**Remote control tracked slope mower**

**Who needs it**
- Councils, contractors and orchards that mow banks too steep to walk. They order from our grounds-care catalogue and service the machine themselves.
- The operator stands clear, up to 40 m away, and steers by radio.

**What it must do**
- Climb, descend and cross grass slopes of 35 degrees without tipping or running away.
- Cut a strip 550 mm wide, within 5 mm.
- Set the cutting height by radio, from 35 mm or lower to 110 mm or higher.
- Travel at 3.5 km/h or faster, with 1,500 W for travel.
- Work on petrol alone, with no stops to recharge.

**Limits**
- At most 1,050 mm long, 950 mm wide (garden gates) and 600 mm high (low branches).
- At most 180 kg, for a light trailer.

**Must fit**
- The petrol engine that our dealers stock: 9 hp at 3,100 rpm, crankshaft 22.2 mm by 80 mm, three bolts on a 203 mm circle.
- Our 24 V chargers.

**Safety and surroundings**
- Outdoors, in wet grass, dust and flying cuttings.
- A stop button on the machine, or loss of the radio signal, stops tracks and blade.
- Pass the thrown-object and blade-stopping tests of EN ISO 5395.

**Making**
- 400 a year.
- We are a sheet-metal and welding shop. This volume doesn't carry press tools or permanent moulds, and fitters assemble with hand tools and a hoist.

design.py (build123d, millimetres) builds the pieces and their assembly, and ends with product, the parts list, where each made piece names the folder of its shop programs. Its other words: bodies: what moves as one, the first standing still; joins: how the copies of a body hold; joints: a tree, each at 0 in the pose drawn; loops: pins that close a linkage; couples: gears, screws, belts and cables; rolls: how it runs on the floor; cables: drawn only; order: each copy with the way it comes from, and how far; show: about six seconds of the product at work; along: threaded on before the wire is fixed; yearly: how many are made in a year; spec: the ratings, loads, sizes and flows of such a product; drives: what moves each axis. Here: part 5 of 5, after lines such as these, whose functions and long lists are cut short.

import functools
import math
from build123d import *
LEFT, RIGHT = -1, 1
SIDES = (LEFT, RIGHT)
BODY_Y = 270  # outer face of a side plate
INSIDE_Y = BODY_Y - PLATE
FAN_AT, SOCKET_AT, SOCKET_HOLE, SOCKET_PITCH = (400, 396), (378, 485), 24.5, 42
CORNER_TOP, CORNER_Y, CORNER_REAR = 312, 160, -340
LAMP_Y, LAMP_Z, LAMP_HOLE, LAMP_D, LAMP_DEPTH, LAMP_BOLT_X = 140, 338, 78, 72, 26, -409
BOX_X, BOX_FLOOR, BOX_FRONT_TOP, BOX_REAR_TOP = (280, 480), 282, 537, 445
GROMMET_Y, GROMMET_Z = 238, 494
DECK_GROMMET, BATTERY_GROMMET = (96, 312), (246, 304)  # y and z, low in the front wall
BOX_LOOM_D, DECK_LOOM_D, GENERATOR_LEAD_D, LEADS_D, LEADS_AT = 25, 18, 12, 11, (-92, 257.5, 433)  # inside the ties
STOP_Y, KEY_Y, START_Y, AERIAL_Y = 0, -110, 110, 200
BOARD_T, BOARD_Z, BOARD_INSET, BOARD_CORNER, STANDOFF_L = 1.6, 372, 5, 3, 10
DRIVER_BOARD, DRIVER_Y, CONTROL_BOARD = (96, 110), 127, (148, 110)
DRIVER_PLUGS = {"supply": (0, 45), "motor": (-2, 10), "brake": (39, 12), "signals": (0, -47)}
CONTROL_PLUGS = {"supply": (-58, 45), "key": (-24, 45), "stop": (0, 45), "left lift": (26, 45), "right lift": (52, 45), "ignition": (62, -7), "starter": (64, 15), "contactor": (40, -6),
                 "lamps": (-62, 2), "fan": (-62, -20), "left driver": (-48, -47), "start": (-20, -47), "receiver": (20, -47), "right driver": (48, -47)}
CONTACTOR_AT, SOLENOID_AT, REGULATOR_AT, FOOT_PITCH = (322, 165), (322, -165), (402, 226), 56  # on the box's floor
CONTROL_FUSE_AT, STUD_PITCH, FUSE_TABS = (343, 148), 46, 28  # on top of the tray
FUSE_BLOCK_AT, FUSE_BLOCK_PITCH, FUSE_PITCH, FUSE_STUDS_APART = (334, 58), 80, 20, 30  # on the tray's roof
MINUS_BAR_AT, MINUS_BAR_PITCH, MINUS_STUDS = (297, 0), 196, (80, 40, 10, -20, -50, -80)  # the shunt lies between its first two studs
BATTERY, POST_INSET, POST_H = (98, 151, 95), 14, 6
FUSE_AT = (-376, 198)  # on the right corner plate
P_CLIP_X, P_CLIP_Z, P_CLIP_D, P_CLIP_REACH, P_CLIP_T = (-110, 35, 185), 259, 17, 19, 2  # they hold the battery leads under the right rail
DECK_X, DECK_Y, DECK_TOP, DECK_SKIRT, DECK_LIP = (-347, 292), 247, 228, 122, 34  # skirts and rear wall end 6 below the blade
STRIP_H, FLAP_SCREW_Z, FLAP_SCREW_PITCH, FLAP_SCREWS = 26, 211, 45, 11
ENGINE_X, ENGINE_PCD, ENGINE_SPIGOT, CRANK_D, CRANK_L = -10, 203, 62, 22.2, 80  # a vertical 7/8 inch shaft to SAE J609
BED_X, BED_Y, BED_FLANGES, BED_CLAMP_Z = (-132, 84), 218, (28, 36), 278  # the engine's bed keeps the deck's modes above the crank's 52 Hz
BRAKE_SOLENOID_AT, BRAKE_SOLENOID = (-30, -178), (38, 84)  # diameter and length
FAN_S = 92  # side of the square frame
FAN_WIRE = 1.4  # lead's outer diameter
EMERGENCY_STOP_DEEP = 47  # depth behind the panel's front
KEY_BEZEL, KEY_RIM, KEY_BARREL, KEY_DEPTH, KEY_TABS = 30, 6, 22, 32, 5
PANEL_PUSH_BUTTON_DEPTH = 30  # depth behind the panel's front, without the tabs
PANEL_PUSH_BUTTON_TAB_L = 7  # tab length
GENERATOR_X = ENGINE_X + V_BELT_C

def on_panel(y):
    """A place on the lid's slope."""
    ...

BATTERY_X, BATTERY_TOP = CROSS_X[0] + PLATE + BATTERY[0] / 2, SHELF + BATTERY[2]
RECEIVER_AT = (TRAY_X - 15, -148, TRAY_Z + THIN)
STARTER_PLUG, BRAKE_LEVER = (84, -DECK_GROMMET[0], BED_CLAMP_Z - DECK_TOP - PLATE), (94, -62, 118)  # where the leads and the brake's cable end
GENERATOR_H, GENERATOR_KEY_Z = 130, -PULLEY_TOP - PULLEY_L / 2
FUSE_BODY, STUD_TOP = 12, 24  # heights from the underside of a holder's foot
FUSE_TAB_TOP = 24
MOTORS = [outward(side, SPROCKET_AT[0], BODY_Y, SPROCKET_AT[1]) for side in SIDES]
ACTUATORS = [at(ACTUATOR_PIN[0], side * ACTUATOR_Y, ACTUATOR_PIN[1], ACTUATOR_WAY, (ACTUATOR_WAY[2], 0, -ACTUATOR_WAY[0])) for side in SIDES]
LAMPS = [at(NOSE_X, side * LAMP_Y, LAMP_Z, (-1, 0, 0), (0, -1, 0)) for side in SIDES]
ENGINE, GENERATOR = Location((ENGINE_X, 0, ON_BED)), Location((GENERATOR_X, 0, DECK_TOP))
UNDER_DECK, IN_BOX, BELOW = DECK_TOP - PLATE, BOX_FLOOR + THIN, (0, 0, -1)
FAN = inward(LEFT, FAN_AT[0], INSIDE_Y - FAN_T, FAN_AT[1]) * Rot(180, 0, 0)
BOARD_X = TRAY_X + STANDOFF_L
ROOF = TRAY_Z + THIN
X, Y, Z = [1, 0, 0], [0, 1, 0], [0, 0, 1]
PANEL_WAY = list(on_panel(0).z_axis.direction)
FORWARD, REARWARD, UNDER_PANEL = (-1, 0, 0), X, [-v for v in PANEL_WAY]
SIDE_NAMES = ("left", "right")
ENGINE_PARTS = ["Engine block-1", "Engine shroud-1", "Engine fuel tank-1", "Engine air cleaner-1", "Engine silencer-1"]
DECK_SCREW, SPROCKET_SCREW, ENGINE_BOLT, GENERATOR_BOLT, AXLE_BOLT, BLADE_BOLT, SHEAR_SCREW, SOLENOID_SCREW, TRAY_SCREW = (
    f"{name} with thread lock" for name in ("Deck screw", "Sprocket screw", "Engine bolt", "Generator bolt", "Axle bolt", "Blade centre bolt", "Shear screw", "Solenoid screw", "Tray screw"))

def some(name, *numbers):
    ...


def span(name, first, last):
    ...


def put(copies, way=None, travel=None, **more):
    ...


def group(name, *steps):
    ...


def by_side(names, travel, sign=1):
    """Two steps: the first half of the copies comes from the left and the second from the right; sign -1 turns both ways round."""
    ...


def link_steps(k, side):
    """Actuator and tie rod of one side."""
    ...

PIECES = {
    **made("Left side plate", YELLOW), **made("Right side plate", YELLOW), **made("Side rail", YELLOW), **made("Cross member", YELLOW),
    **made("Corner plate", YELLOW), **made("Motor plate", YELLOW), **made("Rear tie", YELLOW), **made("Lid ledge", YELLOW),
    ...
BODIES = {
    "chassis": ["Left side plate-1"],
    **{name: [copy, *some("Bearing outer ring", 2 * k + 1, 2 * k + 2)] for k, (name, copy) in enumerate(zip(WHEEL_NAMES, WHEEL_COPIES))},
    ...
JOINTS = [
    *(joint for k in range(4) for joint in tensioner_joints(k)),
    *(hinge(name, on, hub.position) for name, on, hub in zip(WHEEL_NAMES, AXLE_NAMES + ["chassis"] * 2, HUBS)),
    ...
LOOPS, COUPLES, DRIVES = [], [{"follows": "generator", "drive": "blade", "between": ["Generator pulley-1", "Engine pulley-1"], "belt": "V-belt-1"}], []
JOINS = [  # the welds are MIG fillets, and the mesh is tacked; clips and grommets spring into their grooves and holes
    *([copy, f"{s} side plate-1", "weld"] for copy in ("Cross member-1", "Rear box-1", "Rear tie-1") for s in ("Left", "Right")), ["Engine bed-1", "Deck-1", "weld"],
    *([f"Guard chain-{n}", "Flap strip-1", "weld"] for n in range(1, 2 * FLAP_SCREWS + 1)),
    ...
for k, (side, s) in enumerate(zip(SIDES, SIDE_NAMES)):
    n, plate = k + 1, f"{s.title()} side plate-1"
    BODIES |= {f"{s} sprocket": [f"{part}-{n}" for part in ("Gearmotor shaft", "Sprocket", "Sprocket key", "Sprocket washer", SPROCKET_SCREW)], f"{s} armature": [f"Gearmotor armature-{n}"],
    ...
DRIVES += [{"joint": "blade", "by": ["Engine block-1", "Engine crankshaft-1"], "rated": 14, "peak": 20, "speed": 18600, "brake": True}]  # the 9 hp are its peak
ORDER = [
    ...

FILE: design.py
    *(step for k, side in enumerate(SIDES) for step in (
        group(f"{SIDE_NAMES[k]} rear crank", put(f"Rear crank-{k + 1}"), put(f"Crank bush-{2 * k + 2}", (0, side, 0), 15), put(f"Crank bush-{2 * k + 6}", (0, -side, 0), 15), put(f"Rear crank bolt-{k + 1}", (0, side, 0), 45)),
        put(f"@{SIDE_NAMES[k]} rear crank", (0, -side, 0), 100))),
    *by_side(span("Pivot pin", 1, 4), 60), *by_side(span("Pin washer", 1, 4), 15, -1), put(span("Pin clip", 1, 4), Z, 20),
    *link_steps(0, LEFT), *link_steps(1, RIGHT),
    group("deck", put("Deck-1"), put("Engine bed-1", Z, 20), *by_side(some("Bay roof", 1, 2), 40), put(some("Bay wall", 1, 2), BELOW, 40), put(span("Deck hanger", 1, 4), Z, 20),
          put(span("Deck nut", 1, 4), Z, 10), put(span("Deck nut", 5, 10) + span("Generator nut", 1, 4), BELOW, 10),
          put("Clamp screw-3", FORWARD, 20), put("Deck loom clamp-1", REARWARD, 20), put("Clamp nut-3", REARWARD, 20), put("Brake solenoid-1", Z, 40), put(some(SOLENOID_SCREW, 1, 2), Z, 60),
          group("chain guard", put("Flap strip-1"), put(span("Guard chain", 1, 2 * FLAP_SCREWS), FORWARD, 20)),
          *(step for n, way, back in ((1, FORWARD, REARWARD), (2, REARWARD, FORWARD)) for step in (
              put(f"Flap-{n}", way, 20), put("@chain guard" if n == 1 else f"Flap strip-{n}", way, 20), put(span("Flap screw", (n - 1) * FLAP_SCREWS + 1, n * FLAP_SCREWS), way, 30),
              put(span("Flap nut", (n - 1) * FLAP_SCREWS + 1, n * FLAP_SCREWS), back, 20)))),
    put("@deck", BELOW, 260),
    *(step for k, side in enumerate(SIDES) for step in (
        put(some("Hanger pin", 2 * k + 1, 2 * k + 2), path=[[0, -side * 110, 0], [0, 0, 300]]),
        put(f"Pin washer-{2 * k + 5}", path=[[0, side * 12, 0], [-320, 0, 0]]), put(f"Pin washer-{2 * k + 6}", path=[[0, side * 12, 0], [0, 0, -280]]))),
    put(span("Pin clip", 5, 8), BELOW, 14),
    put([*ENGINE_PARTS, "Engine crankshaft-1"], Z, 420), put(span("Engine washer", 1, 3), BELOW, 20), put(span(ENGINE_BOLT, 1, 3), BELOW, 40),
    put(["Generator stator-1", "Generator rotor-1"], Z, 380), put(span("Generator washer", 1, 4), Z, 30), put(span(GENERATOR_BOLT, 1, 4), Z, 40),
    put(["Crankshaft key-1", "Generator key-1"], REARWARD, 15), put(["Engine pulley-1", "Generator pulley-1"], BELOW, 90), put("Pulley washer-1", BELOW, 10), put("Pulley bolt with thread lock-1", BELOW, 30),
    put("V-belt-1", in_place="wound"), put("Crankshaft key-2", REARWARD, 8), put("Blade boss-1", BELOW, 90), put("Belt guard-1", BELOW, 110), put(span(DECK_SCREW, 1, 4), BELOW, 60),
    put("Blade-1", BELOW, 40), put("Blade pilot-1", BELOW, 30), put(some(SHEAR_SCREW, 1, 2), BELOW, 30), put(f"{BLADE_BOLT}-1", BELOW, 70),
    put("Fan grille-2", (0, -1, 0), 20), put(span("Outlet screw", 1, 4), Y, 25), put(span("Outlet nut", 1, 4), (0, -1, 0), 20),
    put("Fan grille-1", (0, -1, 0), 20), put(["Fan frame-1", "Fan rotor-1"], Y, 40), put(span("Fan screw", 1, 4), (0, -1, 0), 50), put(span("Fan nut", 1, 4), Y, 20),
    put("Charging socket-1", (0, -1, 0), 40), put(some("Socket screw", 1, 2), (0, -1, 0), 25), put(some("Socket nut", 1, 2), Y, 20),
    put(["Contactor-1", "Starter solenoid-1", "Charge regulator-1"], Z, 270), put(span("Box screw", 1, 6), BELOW, 25), put(span("Box nut", 1, 6), Z, 260),
    group("board tray", put("Board tray-1"), put(span("Standoff", 1, 12), FORWARD, 45), put(span("Tray nut", 1, 4), Z, 10), put(span("Tray nut", 5, 6), REARWARD, 10), put(span("Fuse stud", 1, 6), BELOW, 20),
          put(["Radio receiver-1", "Control fuse-1", "Fuse block-1", "Minus bar-1"], Z, 20), put(span("Fuse nut", 1, 6), Z, 30),
          put(["Motor driver board-1", "Motor driver board-2", "Control board-1"], REARWARD, 40), put(span("Board screw with thread lock", 1, 12), REARWARD, 30)),
    put("@board tray", path=[[6, 0, 0], [0, 0, 270]]), put(span(TRAY_SCREW, 1, 4), BELOW, 25), put(span(TRAY_SCREW, 5, 6), FORWARD, 20),
    put("Generator cover-1", Z, 330), put(span(DECK_SCREW, 5, 8), Z, 330), put(some("Side seal", 1, 2), Z, 20), put("Rear seal-1", REARWARD, 20),
    group("lid", put("Box lid-1"), put(["Emergency stop body-1", "Emergency stop head-1"], PANEL_WAY, 30), put("Emergency stop nut-1", UNDER_PANEL, 20), put("Emergency stop contacts-1", UNDER_PANEL, 20),
          put(["Key switch barrel-1", "Key switch lock-1"], PANEL_WAY, 45), put("Key switch nut-1", UNDER_PANEL, 45),
          put(["Start button body-1", "Start button-1"], PANEL_WAY, 45), put("Start button nut-1", UNDER_PANEL, 45), put("Aerial-1", PANEL_WAY, 20), put("Aerial nut-1", UNDER_PANEL, 20)),
    put("@lid", Z, 140), put(span("Lid screw with thread lock", 1, 3), FORWARD, 20), put(span("Lid screw with thread lock", 4, 6), REARWARD, 20),
    put("Cable tie-1", in_place="tied"), put("Track-1", in_place="wound"), put("Track-2", in_place="wound"),
    group("hood", put("Hood-1"), *by_side(some("Hood rib", 1, 2), 20), put(["Left vent mesh-1", "Middle vent mesh-1", "Right vent mesh-1"], (0.6, 0, -0.8), 30),
          *(put([f"Headlight {part}-{n}" for part in ("housing", "reflector", "lens")], REARWARD, 50) for n in (1, 2)), put(some("Headlight bolt with thread lock", 1, 2), BELOW, 25)),
    put("@hood", Z, 280), *by_side(span("Hood screw with thread lock", 1, 6), 20), *by_side(span("Nose bolt with thread lock", 1, 4), 20),
]

# Supply rails
#   24 V     two 12 V 15 Ah batteries in series, behind the 100 A main fuse, on 16 mm2 leads. Generator and regulator give it up to 55 A at 27.6 V;
#            the regulator reads the shunt in the batteries' minus, and holds their share to 4.5 A (0.3 C)
#   drives   24 V behind the contactor and a 50 A fuse each: a motor driver takes 38 A, 57 A at peak, on 10 mm2 leads and XT90 plugs
#   starter  24 V behind the contactor, a 50 A fuse and the starter solenoid: 45 A for seconds, on 6 mm2 leads that are dead at all other times
#   socket   24 V behind the 15 A control fuse: 3 A from a charger, and the supply of the control board
#   control  24 V, 10 A fuse on the board, behind the key switch: lamps 0.8 A, fan 0.1 A; a converter makes 12 V 1 A and from it 5 V 0.2 A for controller and receiver
#   run      24 V behind both contacts of the stop button: contactor 0.3 A, starter solenoid 1 A, ignition relay, blade brake 0.4 A, two lifts of 2.9 A at most,
#            and on each motor driver the gate supply and the relay that feeds the track brake. A rolling motor can't feed this rail. With it off, whatever the controller does,
#            the bridges are off, the springs close the brakes of tracks and blade, and the relay earths the engine's ignition
# Loads and inputs
#   track motor       H-bridge of its driver, plug "motor", 2 x 10 mm2;  its brake: 0.8 A switch of that driver behind a 2 A fuse on it, plug "brake", 2 x 0.5 mm2
#   lift actuator     bridge on the control board, plug "left lift" or "right lift", 2 x 1 mm2; its end switches are inside it
#   contactor, starter solenoid, lamps, fan: a low-side switch each on the control board, two cores to the plug of that name
#   engine            plug "ignition", four cores: stop wire and engine earth to the relay, and the hold coil of the brake solenoid on the relay's switch;
#                     the pull coil hangs on the starter's terminals
#   key switch, start button: two cores to the plug of that name;  stop button: four;  receiver: three;  motor drivers: eight, for run, signals, current and temperature
#   tilt sensor       a chip on the control board; past its limit the controller drops the ignition relay, which stops engine and blade, and lets the tracks only creep back
RED, SLEEVE, GREY = "red plastic", "black rubber", "grey plastic"
IN_GROMMET = {"motor a": (-4.6, -5.5), "motor b": (4.6, -5.5), "brake": (0, 2.4), "lift": (5.5, 6), "lamps": (-5.5, 6)}  # outward and up from its middle


def cable(d, finish, *corners):
    """Straight runs between corners (x, y, z) or (x, y, z, body), joined by the widest bends that they leave room for."""
    points, bodies = [Vector(*c[:3]) for c in corners], [c[3] if c[3:] else "chassis" for c in corners]
    ways, runs = zip(*(((b - a).normalized(), (b - a).length) for a, b in zip(points, points[1:])))
    need = [0, *(math.tan(math.radians(a.get_angle(b)) / 2) for a, b in zip(ways, ways[1:])), 0]
    through = [(bodies[0], points[0], ways[0])]
    for k in range(1, len(ways)):
        reach = need[k] and need[k] * min(runs[k - 1] / (need[k - 1] + need[k]), runs[k] / (need[k] + need[k + 1]), 20 * d)
        through += [(bodies[k], points[k] - ways[k - 1] * reach, ways[k - 1]), (bodies[k], points[k] + ways[k] * reach, ways[k])]
    through += [(bodies[-1], points[-1], ways[-1])]
    through = [p for p, following in zip(through, through[1:]) if (following[1] - p[1]).length > 1] + through[-1:]
    return {"d": d, "finish": finish, "through": [[body, list(point), list(way)] for body, point, way in through]}


def plugged(name, out, side=None, pin=0):
    """From a plug of the control board, or of that side's driver, straight back to x = out."""
    u, v = CONTROL_PLUGS[name] if side is None else DRIVER_PLUGS[name]
    return [(x, (side or 0) * DRIVER_Y + u + pin, BOARD_Z + v) for x in (BOARD_X + BOARD_T, out)]


def through_wall(y, z, inside, outside):
    """Through a grommet of the rear box, between two corners at those x."""
    return [(x, y, z) for x in (inside, BOX_X[0] + 9, BOX_X[0] - 2, outside)]


def let_out(side, name, inside, outside):
    u, v = IN_GROMMET[name]
    return through_wall(side * (GROMMET_Y + u), GROMMET_Z + v, inside, outside)


def clipped(side, up, *xs):
    """In line with the clip on that side plate's pillar."""
    return [(x, side * LEADS_AT[1], LEADS_AT[2] + up) for x in xs]


def on_deck(*corners):
    return [(*corner, "deck") for corner in corners]


def spot(place, *local):
    return tuple((place * Pos(*local)).position)


def under_rail(y, up):
    """A battery lead: down behind the cross member at that y, through the P-clips, past the gearmotor's rear screw and into the rear box."""
    eye, z = INSIDE_Y - P_CLIP_D / 2 - P_CLIP_T, P_CLIP_Z + up
    return [(-326, y, z), (-322, eye, z), (-275, eye, z), (P_CLIP_X[-1] + 8, eye, z), (223 - 3.5 * up, eye, z)]


def to_engine(across, up, inside):
    """From the box's left low grommet, over an arch under the generator's cover, through the clamp on the engine's bed."""
    y, z = across - DECK_GROMMET[0], DECK_GROMMET[1] + up
    return [*through_wall(y, z, inside, 240 + up), (226 + up, y, 408 + up), (150 - up, y, 408 + up),
            *on_deck((134 - up, y, BED_CLAMP_Z + up), (BED_X[1] + 10, y, BED_CLAMP_Z + up), (ENGINE_X + STARTER_PLUG[0], y, BED_CLAMP_Z + up))]


MINUS, LOW, HIGH, PLUS = ((BATTERY_X + POST_INSET - BATTERY[0] / 2, y, BATTERY_TOP + POST_H) for y in (POST_INSET - BATTERY[1], -POST_INSET, POST_INSET, BATTERY[1] - POST_INSET))
FUSE_IN, FUSE_OUT = ((FUSE_AT[0], FUSE_AT[1] + a * FUSE_STUDS_APART / 2, CORNER_TOP + STUD_TOP) for a in (-1, 1))
CONTACTOR_OUT, CONTACTOR_IN = ((CONTACTOR_AT[0], CONTACTOR_AT[1] + y, IN_BOX + 86) for y in (-13, 13))
SOLENOID_IN, SOLENOID_OUT = ((SOLENOID_AT[0], SOLENOID_AT[1] + y, IN_BOX + 68) for y in (-10, 10))
CONTROL_OUT, CONTROL_IN = ((CONTROL_FUSE_AT[0], CONTROL_FUSE_AT[1] + a * FUSE_TABS / 2, ROOF + FUSE_TAB_TOP) for a in (-1, 1))
FUSES_IN, FUSES_OUT = ([(FUSE_BLOCK_AT[0] + a * FUSE_STUDS_APART / 2, FUSE_BLOCK_AT[1] + b * FUSE_PITCH, ROOF + STUD_TOP) for b in (1, 0, -1)] for a in (-1, 1))
RETURNS = [(MINUS_BAR_AT[0], MINUS_BAR_AT[1] + y, ROOF + STUD_TOP) for y in MINUS_STUDS]  # the first is the batteries' side of the shunt
REGULATOR = Location((*REGULATOR_AT, IN_BOX + 94))
XT90, XT30, XH = 5.5, 2.5, 2.5  # from a plug's middle to its next pin
CABLES = [
    # batteries, fuses, contactor, regulator and the boards' supplies
    cable(3, "copper", LOW, HIGH),  # a flat link, 16 x 3
    cable(8, RED, PLUS, (-377, 176, 381), FUSE_IN),
    cable(8, RED, FUSE_OUT, (-328, 205, 338), *under_rail(203, 4.2), *through_wall(BATTERY_GROMMET[0] - 4.2, BATTERY_GROMMET[1], 324, 237)[::-1], (324, 232, 374), CONTACTOR_IN),
    cable(8, SLEEVE, MINUS, (-362, -105, 377), (-362, 150, 377), (-328, 190, 372), *under_rail(192, -4.2), *through_wall(BATTERY_GROMMET[0] + 4.2, BATTERY_GROMMET[1], 315, 260)[::-1],
          (304, 246, 430), (299, 150, 490), RETURNS[0]),
    cable(8, RED, CONTACTOR_OUT, (316, 146, 488), FUSES_IN[0]),
    cable(6.5, RED, FUSES_OUT[0], (404, 110, 488), *plugged("supply", 402, RIGHT, XT90)[::-1]),
    cable(6.5, RED, FUSES_OUT[1], (404, 30, 488), (412, -100, 476), *plugged("supply", 404, LEFT, XT90)[::-1]),
    cable(6.5, SLEEVE, RETURNS[2], (345, 6, 500), (394, 84, 500), *plugged("supply", 393, RIGHT, -XT90)[::-1]),
    cable(6.5, SLEEVE, RETURNS[3], (340, -60, 492), (398, -124, 484), *plugged("supply", 398, LEFT, -XT90)[::-1]),
    cable(6.5, RED, spot(REGULATOR, 0, -14, 0), (396, 206, 404), (350, 198, 400), CONTACTOR_IN),
    cable(6.5, SLEEVE, spot(REGULATOR, 0, 14, 0), (398, 240, 452), (311, 216, 456), (309, 120, 502), (306, 62, 498), RETURNS[1]),
    cable(3, GREY, spot(REGULATOR, 5, 7, 0), (410, 232, 432), (404, 228, 446), (308, 202, 440), (306, 128, 484), (298, 104, 506), (292, 66, 496), (292, 62, ROOF + FUSE_BODY + 4)),  # the shunt's two sense wires
    cable(4, RED, CONTACTOR_IN, (320, 184, 486), CONTROL_IN),
    cable(4, RED, CONTROL_OUT, (372, 110, 510), (386, -40, 500), *plugged("supply", 388, pin=XT30)[::-1]),
    cable(4, SLEEVE, RETURNS[4], (388, -62, 478), *plugged("supply", 388, pin=-XT30)[::-1]),
    cable(3.5, RED, (SOCKET_AT[0], 29 - BODY_Y, SOCKET_AT[1] + 5.5), (378, -222, 492), (362, -170, 522), (350, 90, 522), CONTROL_OUT),
    cable(3.5, SLEEVE, (SOCKET_AT[0] + 4.8, 29 - BODY_Y, SOCKET_AT[1] - 2.8), (384, -222, 482), (366, -196, 484), (330, -150, 496), (312, -84, 504), RETURNS[4]),
    # track motors and their brakes
    *(cable(9, SLEEVE, *plugged("motor", 432 + 11 * k, LEFT, (2 * k - 1) * XT90), (418 + 10 * k, -205 - 9 * k, 436), *let_out(LEFT, core, 335, 235), (144 - 14 * k, -233 - 9 * k, 443), (180 - 10 * k, -164, 422 + 6 * k), spot(MOTORS[0], 9.7 - 9.7 * k, 102, -106))
      for k, core in enumerate(("motor a", "motor b"))),
    *(cable(9, SLEEVE, *plugged("motor", 432 + 11 * k, RIGHT, (1 - 2 * k) * XT90), (422 + 10 * k, 196 + 9 * k, 445), *let_out(RIGHT, core, 335, 192 - 10 * k), (186 - 10 * k, 226 + 9 * k, 436), (178 - 10 * k, 164, 418), spot(MOTORS[1], 9.7 * k - 9.7, 102, -106))
      for k, core in enumerate(("motor a", "motor b"))),
    cable(4, SLEEVE, *plugged("brake", 458, LEFT), (436, -205, 452), *let_out(LEFT, "brake", 335, 232), (118, -232, 450), (158, -164, 432), spot(MOTORS[0], -9, 102, -106)),
    cable(4, SLEEVE, *plugged("brake", 412, RIGHT), (414, 186, 460), *let_out(RIGHT, "brake", 335, 170), (164, 232, 440), (160, 164, 420), spot(MOTORS[1], 9, 102, -106)),
    # lifts and lamps
    cable(5, SLEEVE, *plugged("left lift", 390), (378, 10, 512), (340, -205, 515), *let_out(LEFT, "lift", 312, 232), (170, -246, 468), (100, -238, 414), (30, -250, 414), *clipped(LEFT, -2.7, -50),
          (-124, -LEADS_AT[1], LEADS_AT[2] - 2.7, "left actuator"), (*spot(ACTUATORS[0], 59, 0, 25), "left actuator")),
    cable(5, SLEEVE, *plugged("right lift", 392), (378, 60, 470), (376, 120, 472), (378, 180, 500), (356, 243, 504), *let_out(RIGHT, "lift", 320, 180), (130, 252, 450), (60, 250, 412), *clipped(RIGHT, -2.7, -50),
          (-124, LEADS_AT[1], LEADS_AT[2] - 2.7, "right actuator"), (*spot(ACTUATORS[1], 59, 0, 25), "right actuator")),
    cable(5, SLEEVE, *plugged("lamps", 402), (392, -76, 440), (376, -74, 480), (364, -90, 510), (330, -196, 504), *let_out(LEFT, "lamps", 312, 228), (160, -224, 466), (20, -246, 448), *clipped(LEFT, 2.7, -50, -130), (-250, -246, 440), (-335, -208, 432),
          (-404, -190, 390), (-404, -196, LAMP_Z), spot(LAMPS[0], LAMP_D / 2, 0, -20)),
    cable(5, SLEEVE, spot(LAMPS[0], -LAMP_D / 2, 0, -20), spot(LAMPS[1], LAMP_D / 2, 0, -20)),
    # generator and engine; each lead has a loop under the generator's cover that pays out for the lowest deck
    cable(GENERATOR_LEAD_D, SLEEVE, *on_deck((GENERATOR_X, 18, DECK_TOP + GENERATOR_H), (GENERATOR_X, 18, 414)), (GENERATOR_X, DECK_GROMMET[0], 414), *through_wall(*DECK_GROMMET, 335, GENERATOR_X)[::-1],
          (344, 130, 420), (344, 195, 432), (REGULATOR_AT[0], REGULATOR_AT[1] - 2, 434), spot(REGULATOR, 0, -2, 0)),
    cable(6, RED, FUSES_OUT[2], (346, -10, 486), (320, -112, 486), (316, -178, 450), SOLENOID_IN),
    cable(6, RED, SOLENOID_OUT, (318, -122, 358), *to_engine(-3.3, -2.5, 312)),
    cable(6, SLEEVE, RETURNS[5], (298, -140, 488), (312, -128, 420), (330, -96, 380), *to_engine(3.3, -2.5, 326)),
    cable(5, SLEEVE, *plugged("ignition", 412), (418, 40, 304), (420, -170, 310), (412, -204, 360), (376, -200, 388), (346, -194, 384), (346, -125, 384), (312, -100, 372), *to_engine(0, 3.6, 308)),
    cable(4, SLEEVE, *on_deck(spot(ENGINE, STARTER_PLUG[0] - 7, STARTER_PLUG[1] - 13, STARTER_PLUG[2]), (67, -142, 276), (0, -136, 256), (0, BRAKE_SOLENOID_AT[1] + BRAKE_SOLENOID[0] / 2, 253))),
    cable(5, SLEEVE, *on_deck((32, BRAKE_SOLENOID_AT[1], 253), (66, BRAKE_SOLENOID_AT[1], 253), (84, -168, 349), spot(ENGINE, *BRAKE_LEVER))),  # the brake's Bowden cable
    # switches, receiver, fan and signals; the leads to the lid have loops, so that it can be laid aside
    cable(4, GREY, *plugged("starter", 402), (408, 20, 312), (408, -165, 318), (372, -198, 350), (338, -192, 352), (SOLENOID_AT[0] + 13, SOLENOID_AT[1], IN_BOX + 60)),
    cable(5, GREY, *plugged("key", 420), (428, -28, 345), (468, -40, 345), (466, -56, 428), (424, -70, 424), spot(on_panel(KEY_Y), KEY_TABS, 0, -KEY_DEPTH - 9)),
    cable(5, GREY, *plugged("stop", 402), (408, 6, 348), (466, 14, 348), (464, 12, 408), (428, 0, 408), spot(on_panel(STOP_Y), 0, -14, -EMERGENCY_STOP_DEEP)),
    cable(3, GREY, *plugged("start", 428), (436, 50, 322), (468, 84, 335), (466, 92, 420), (412, 100, 428), spot(on_panel(START_Y), 0, 0, -PANEL_PUSH_BUTTON_DEPTH - PANEL_PUSH_BUTTON_TAB_L)),
    cable(4, GREY, *plugged("contactor", 392), (396, 60, 344), (394, 194, 346), (344, 192, 362), (CONTACTOR_AT[0] + 16, CONTACTOR_AT[1], IN_BOX + 78)),
    *(cable(FAN_WIRE, colour, *plugged("fan", 392 + k, pin=k), (400 + k, -215, 338), (FAN_AT[0] + k, -241, 334), spot(FAN, k, -FAN_S / 2, 0)) for k, colour in ((-1, RED), (1, SLEEVE))),
    *(cable(1.4, colour, *plugged("receiver", 396 + 2 * k, pin=k * XH), (398 + 2 * k, 12, 400), (396 + 2 * k, -40, 462), (372 + 2 * k, -150, 472), *((RECEIVER_AT[0] + k * XH, RECEIVER_AT[1] - 17, z) for z in (488 + 2 * k, RECEIVER_AT[2] + 7)))
      for k, colour in ((-1, GREY), (0, RED), (1, SLEEVE))),
    cable(2, SLEEVE, (RECEIVER_AT[0], RECEIVER_AT[1] + 23, RECEIVER_AT[2] + 7), (344, -100, 467), (336, -96, 534), (336, 110, 534), (392, 160, 508), (402, 180, 466), spot(on_panel(AERIAL_Y), 0, -8, -26), spot(on_panel(AERIAL_Y), 0, 0, -12)),
    *(cable(6, GREY, *plugged(f"{s} driver", 394), *plugged("signals", 394, side)[::-1]) for side, s in zip(SIDES, SIDE_NAMES)),
]

product = {
    "name": "Remote control tracked slope mower",
    "yearly": 400,
    "pieces": PIECES,
    "bodies": BODIES,
    "joins": JOINS,
    "joints": JOINTS,
    "loops": LOOPS,
    "couples": COUPLES,
    "drives": DRIVES,
    "rolls": {"along": [-1, 0, 0], "wheels": [["left roller", "Roller-1"], ["right roller", "Roller-2"]], "driven_by": "left roller"},
    "cables": CABLES,
    "order": ORDER,
    "show": [{"light": True, "move": {"left lift": -40, "blade": 1080}, "seconds": 1.5},
             {"move": {"left sprocket": 360, "right sprocket": 360, "blade": 3240}, "seconds": 2.5, "steady": True},
             {"move": {"left sprocket": 270, "right sprocket": 270, "blade": 3960}, "seconds": 0.8},
             {"move": {"left lift": 0, "blade": 4680}, "seconds": 1.2}],
    "spec": {"size": [925, 870, 550], "grams": 162000, "volts": 24, "watts": 1500, "use": "outdoor", "rpm": 3100,
             "loads": [{"joint": "left sprocket", "newton_metres": 90}, {"joint": "left lift", "newtons": 1500}]},
}
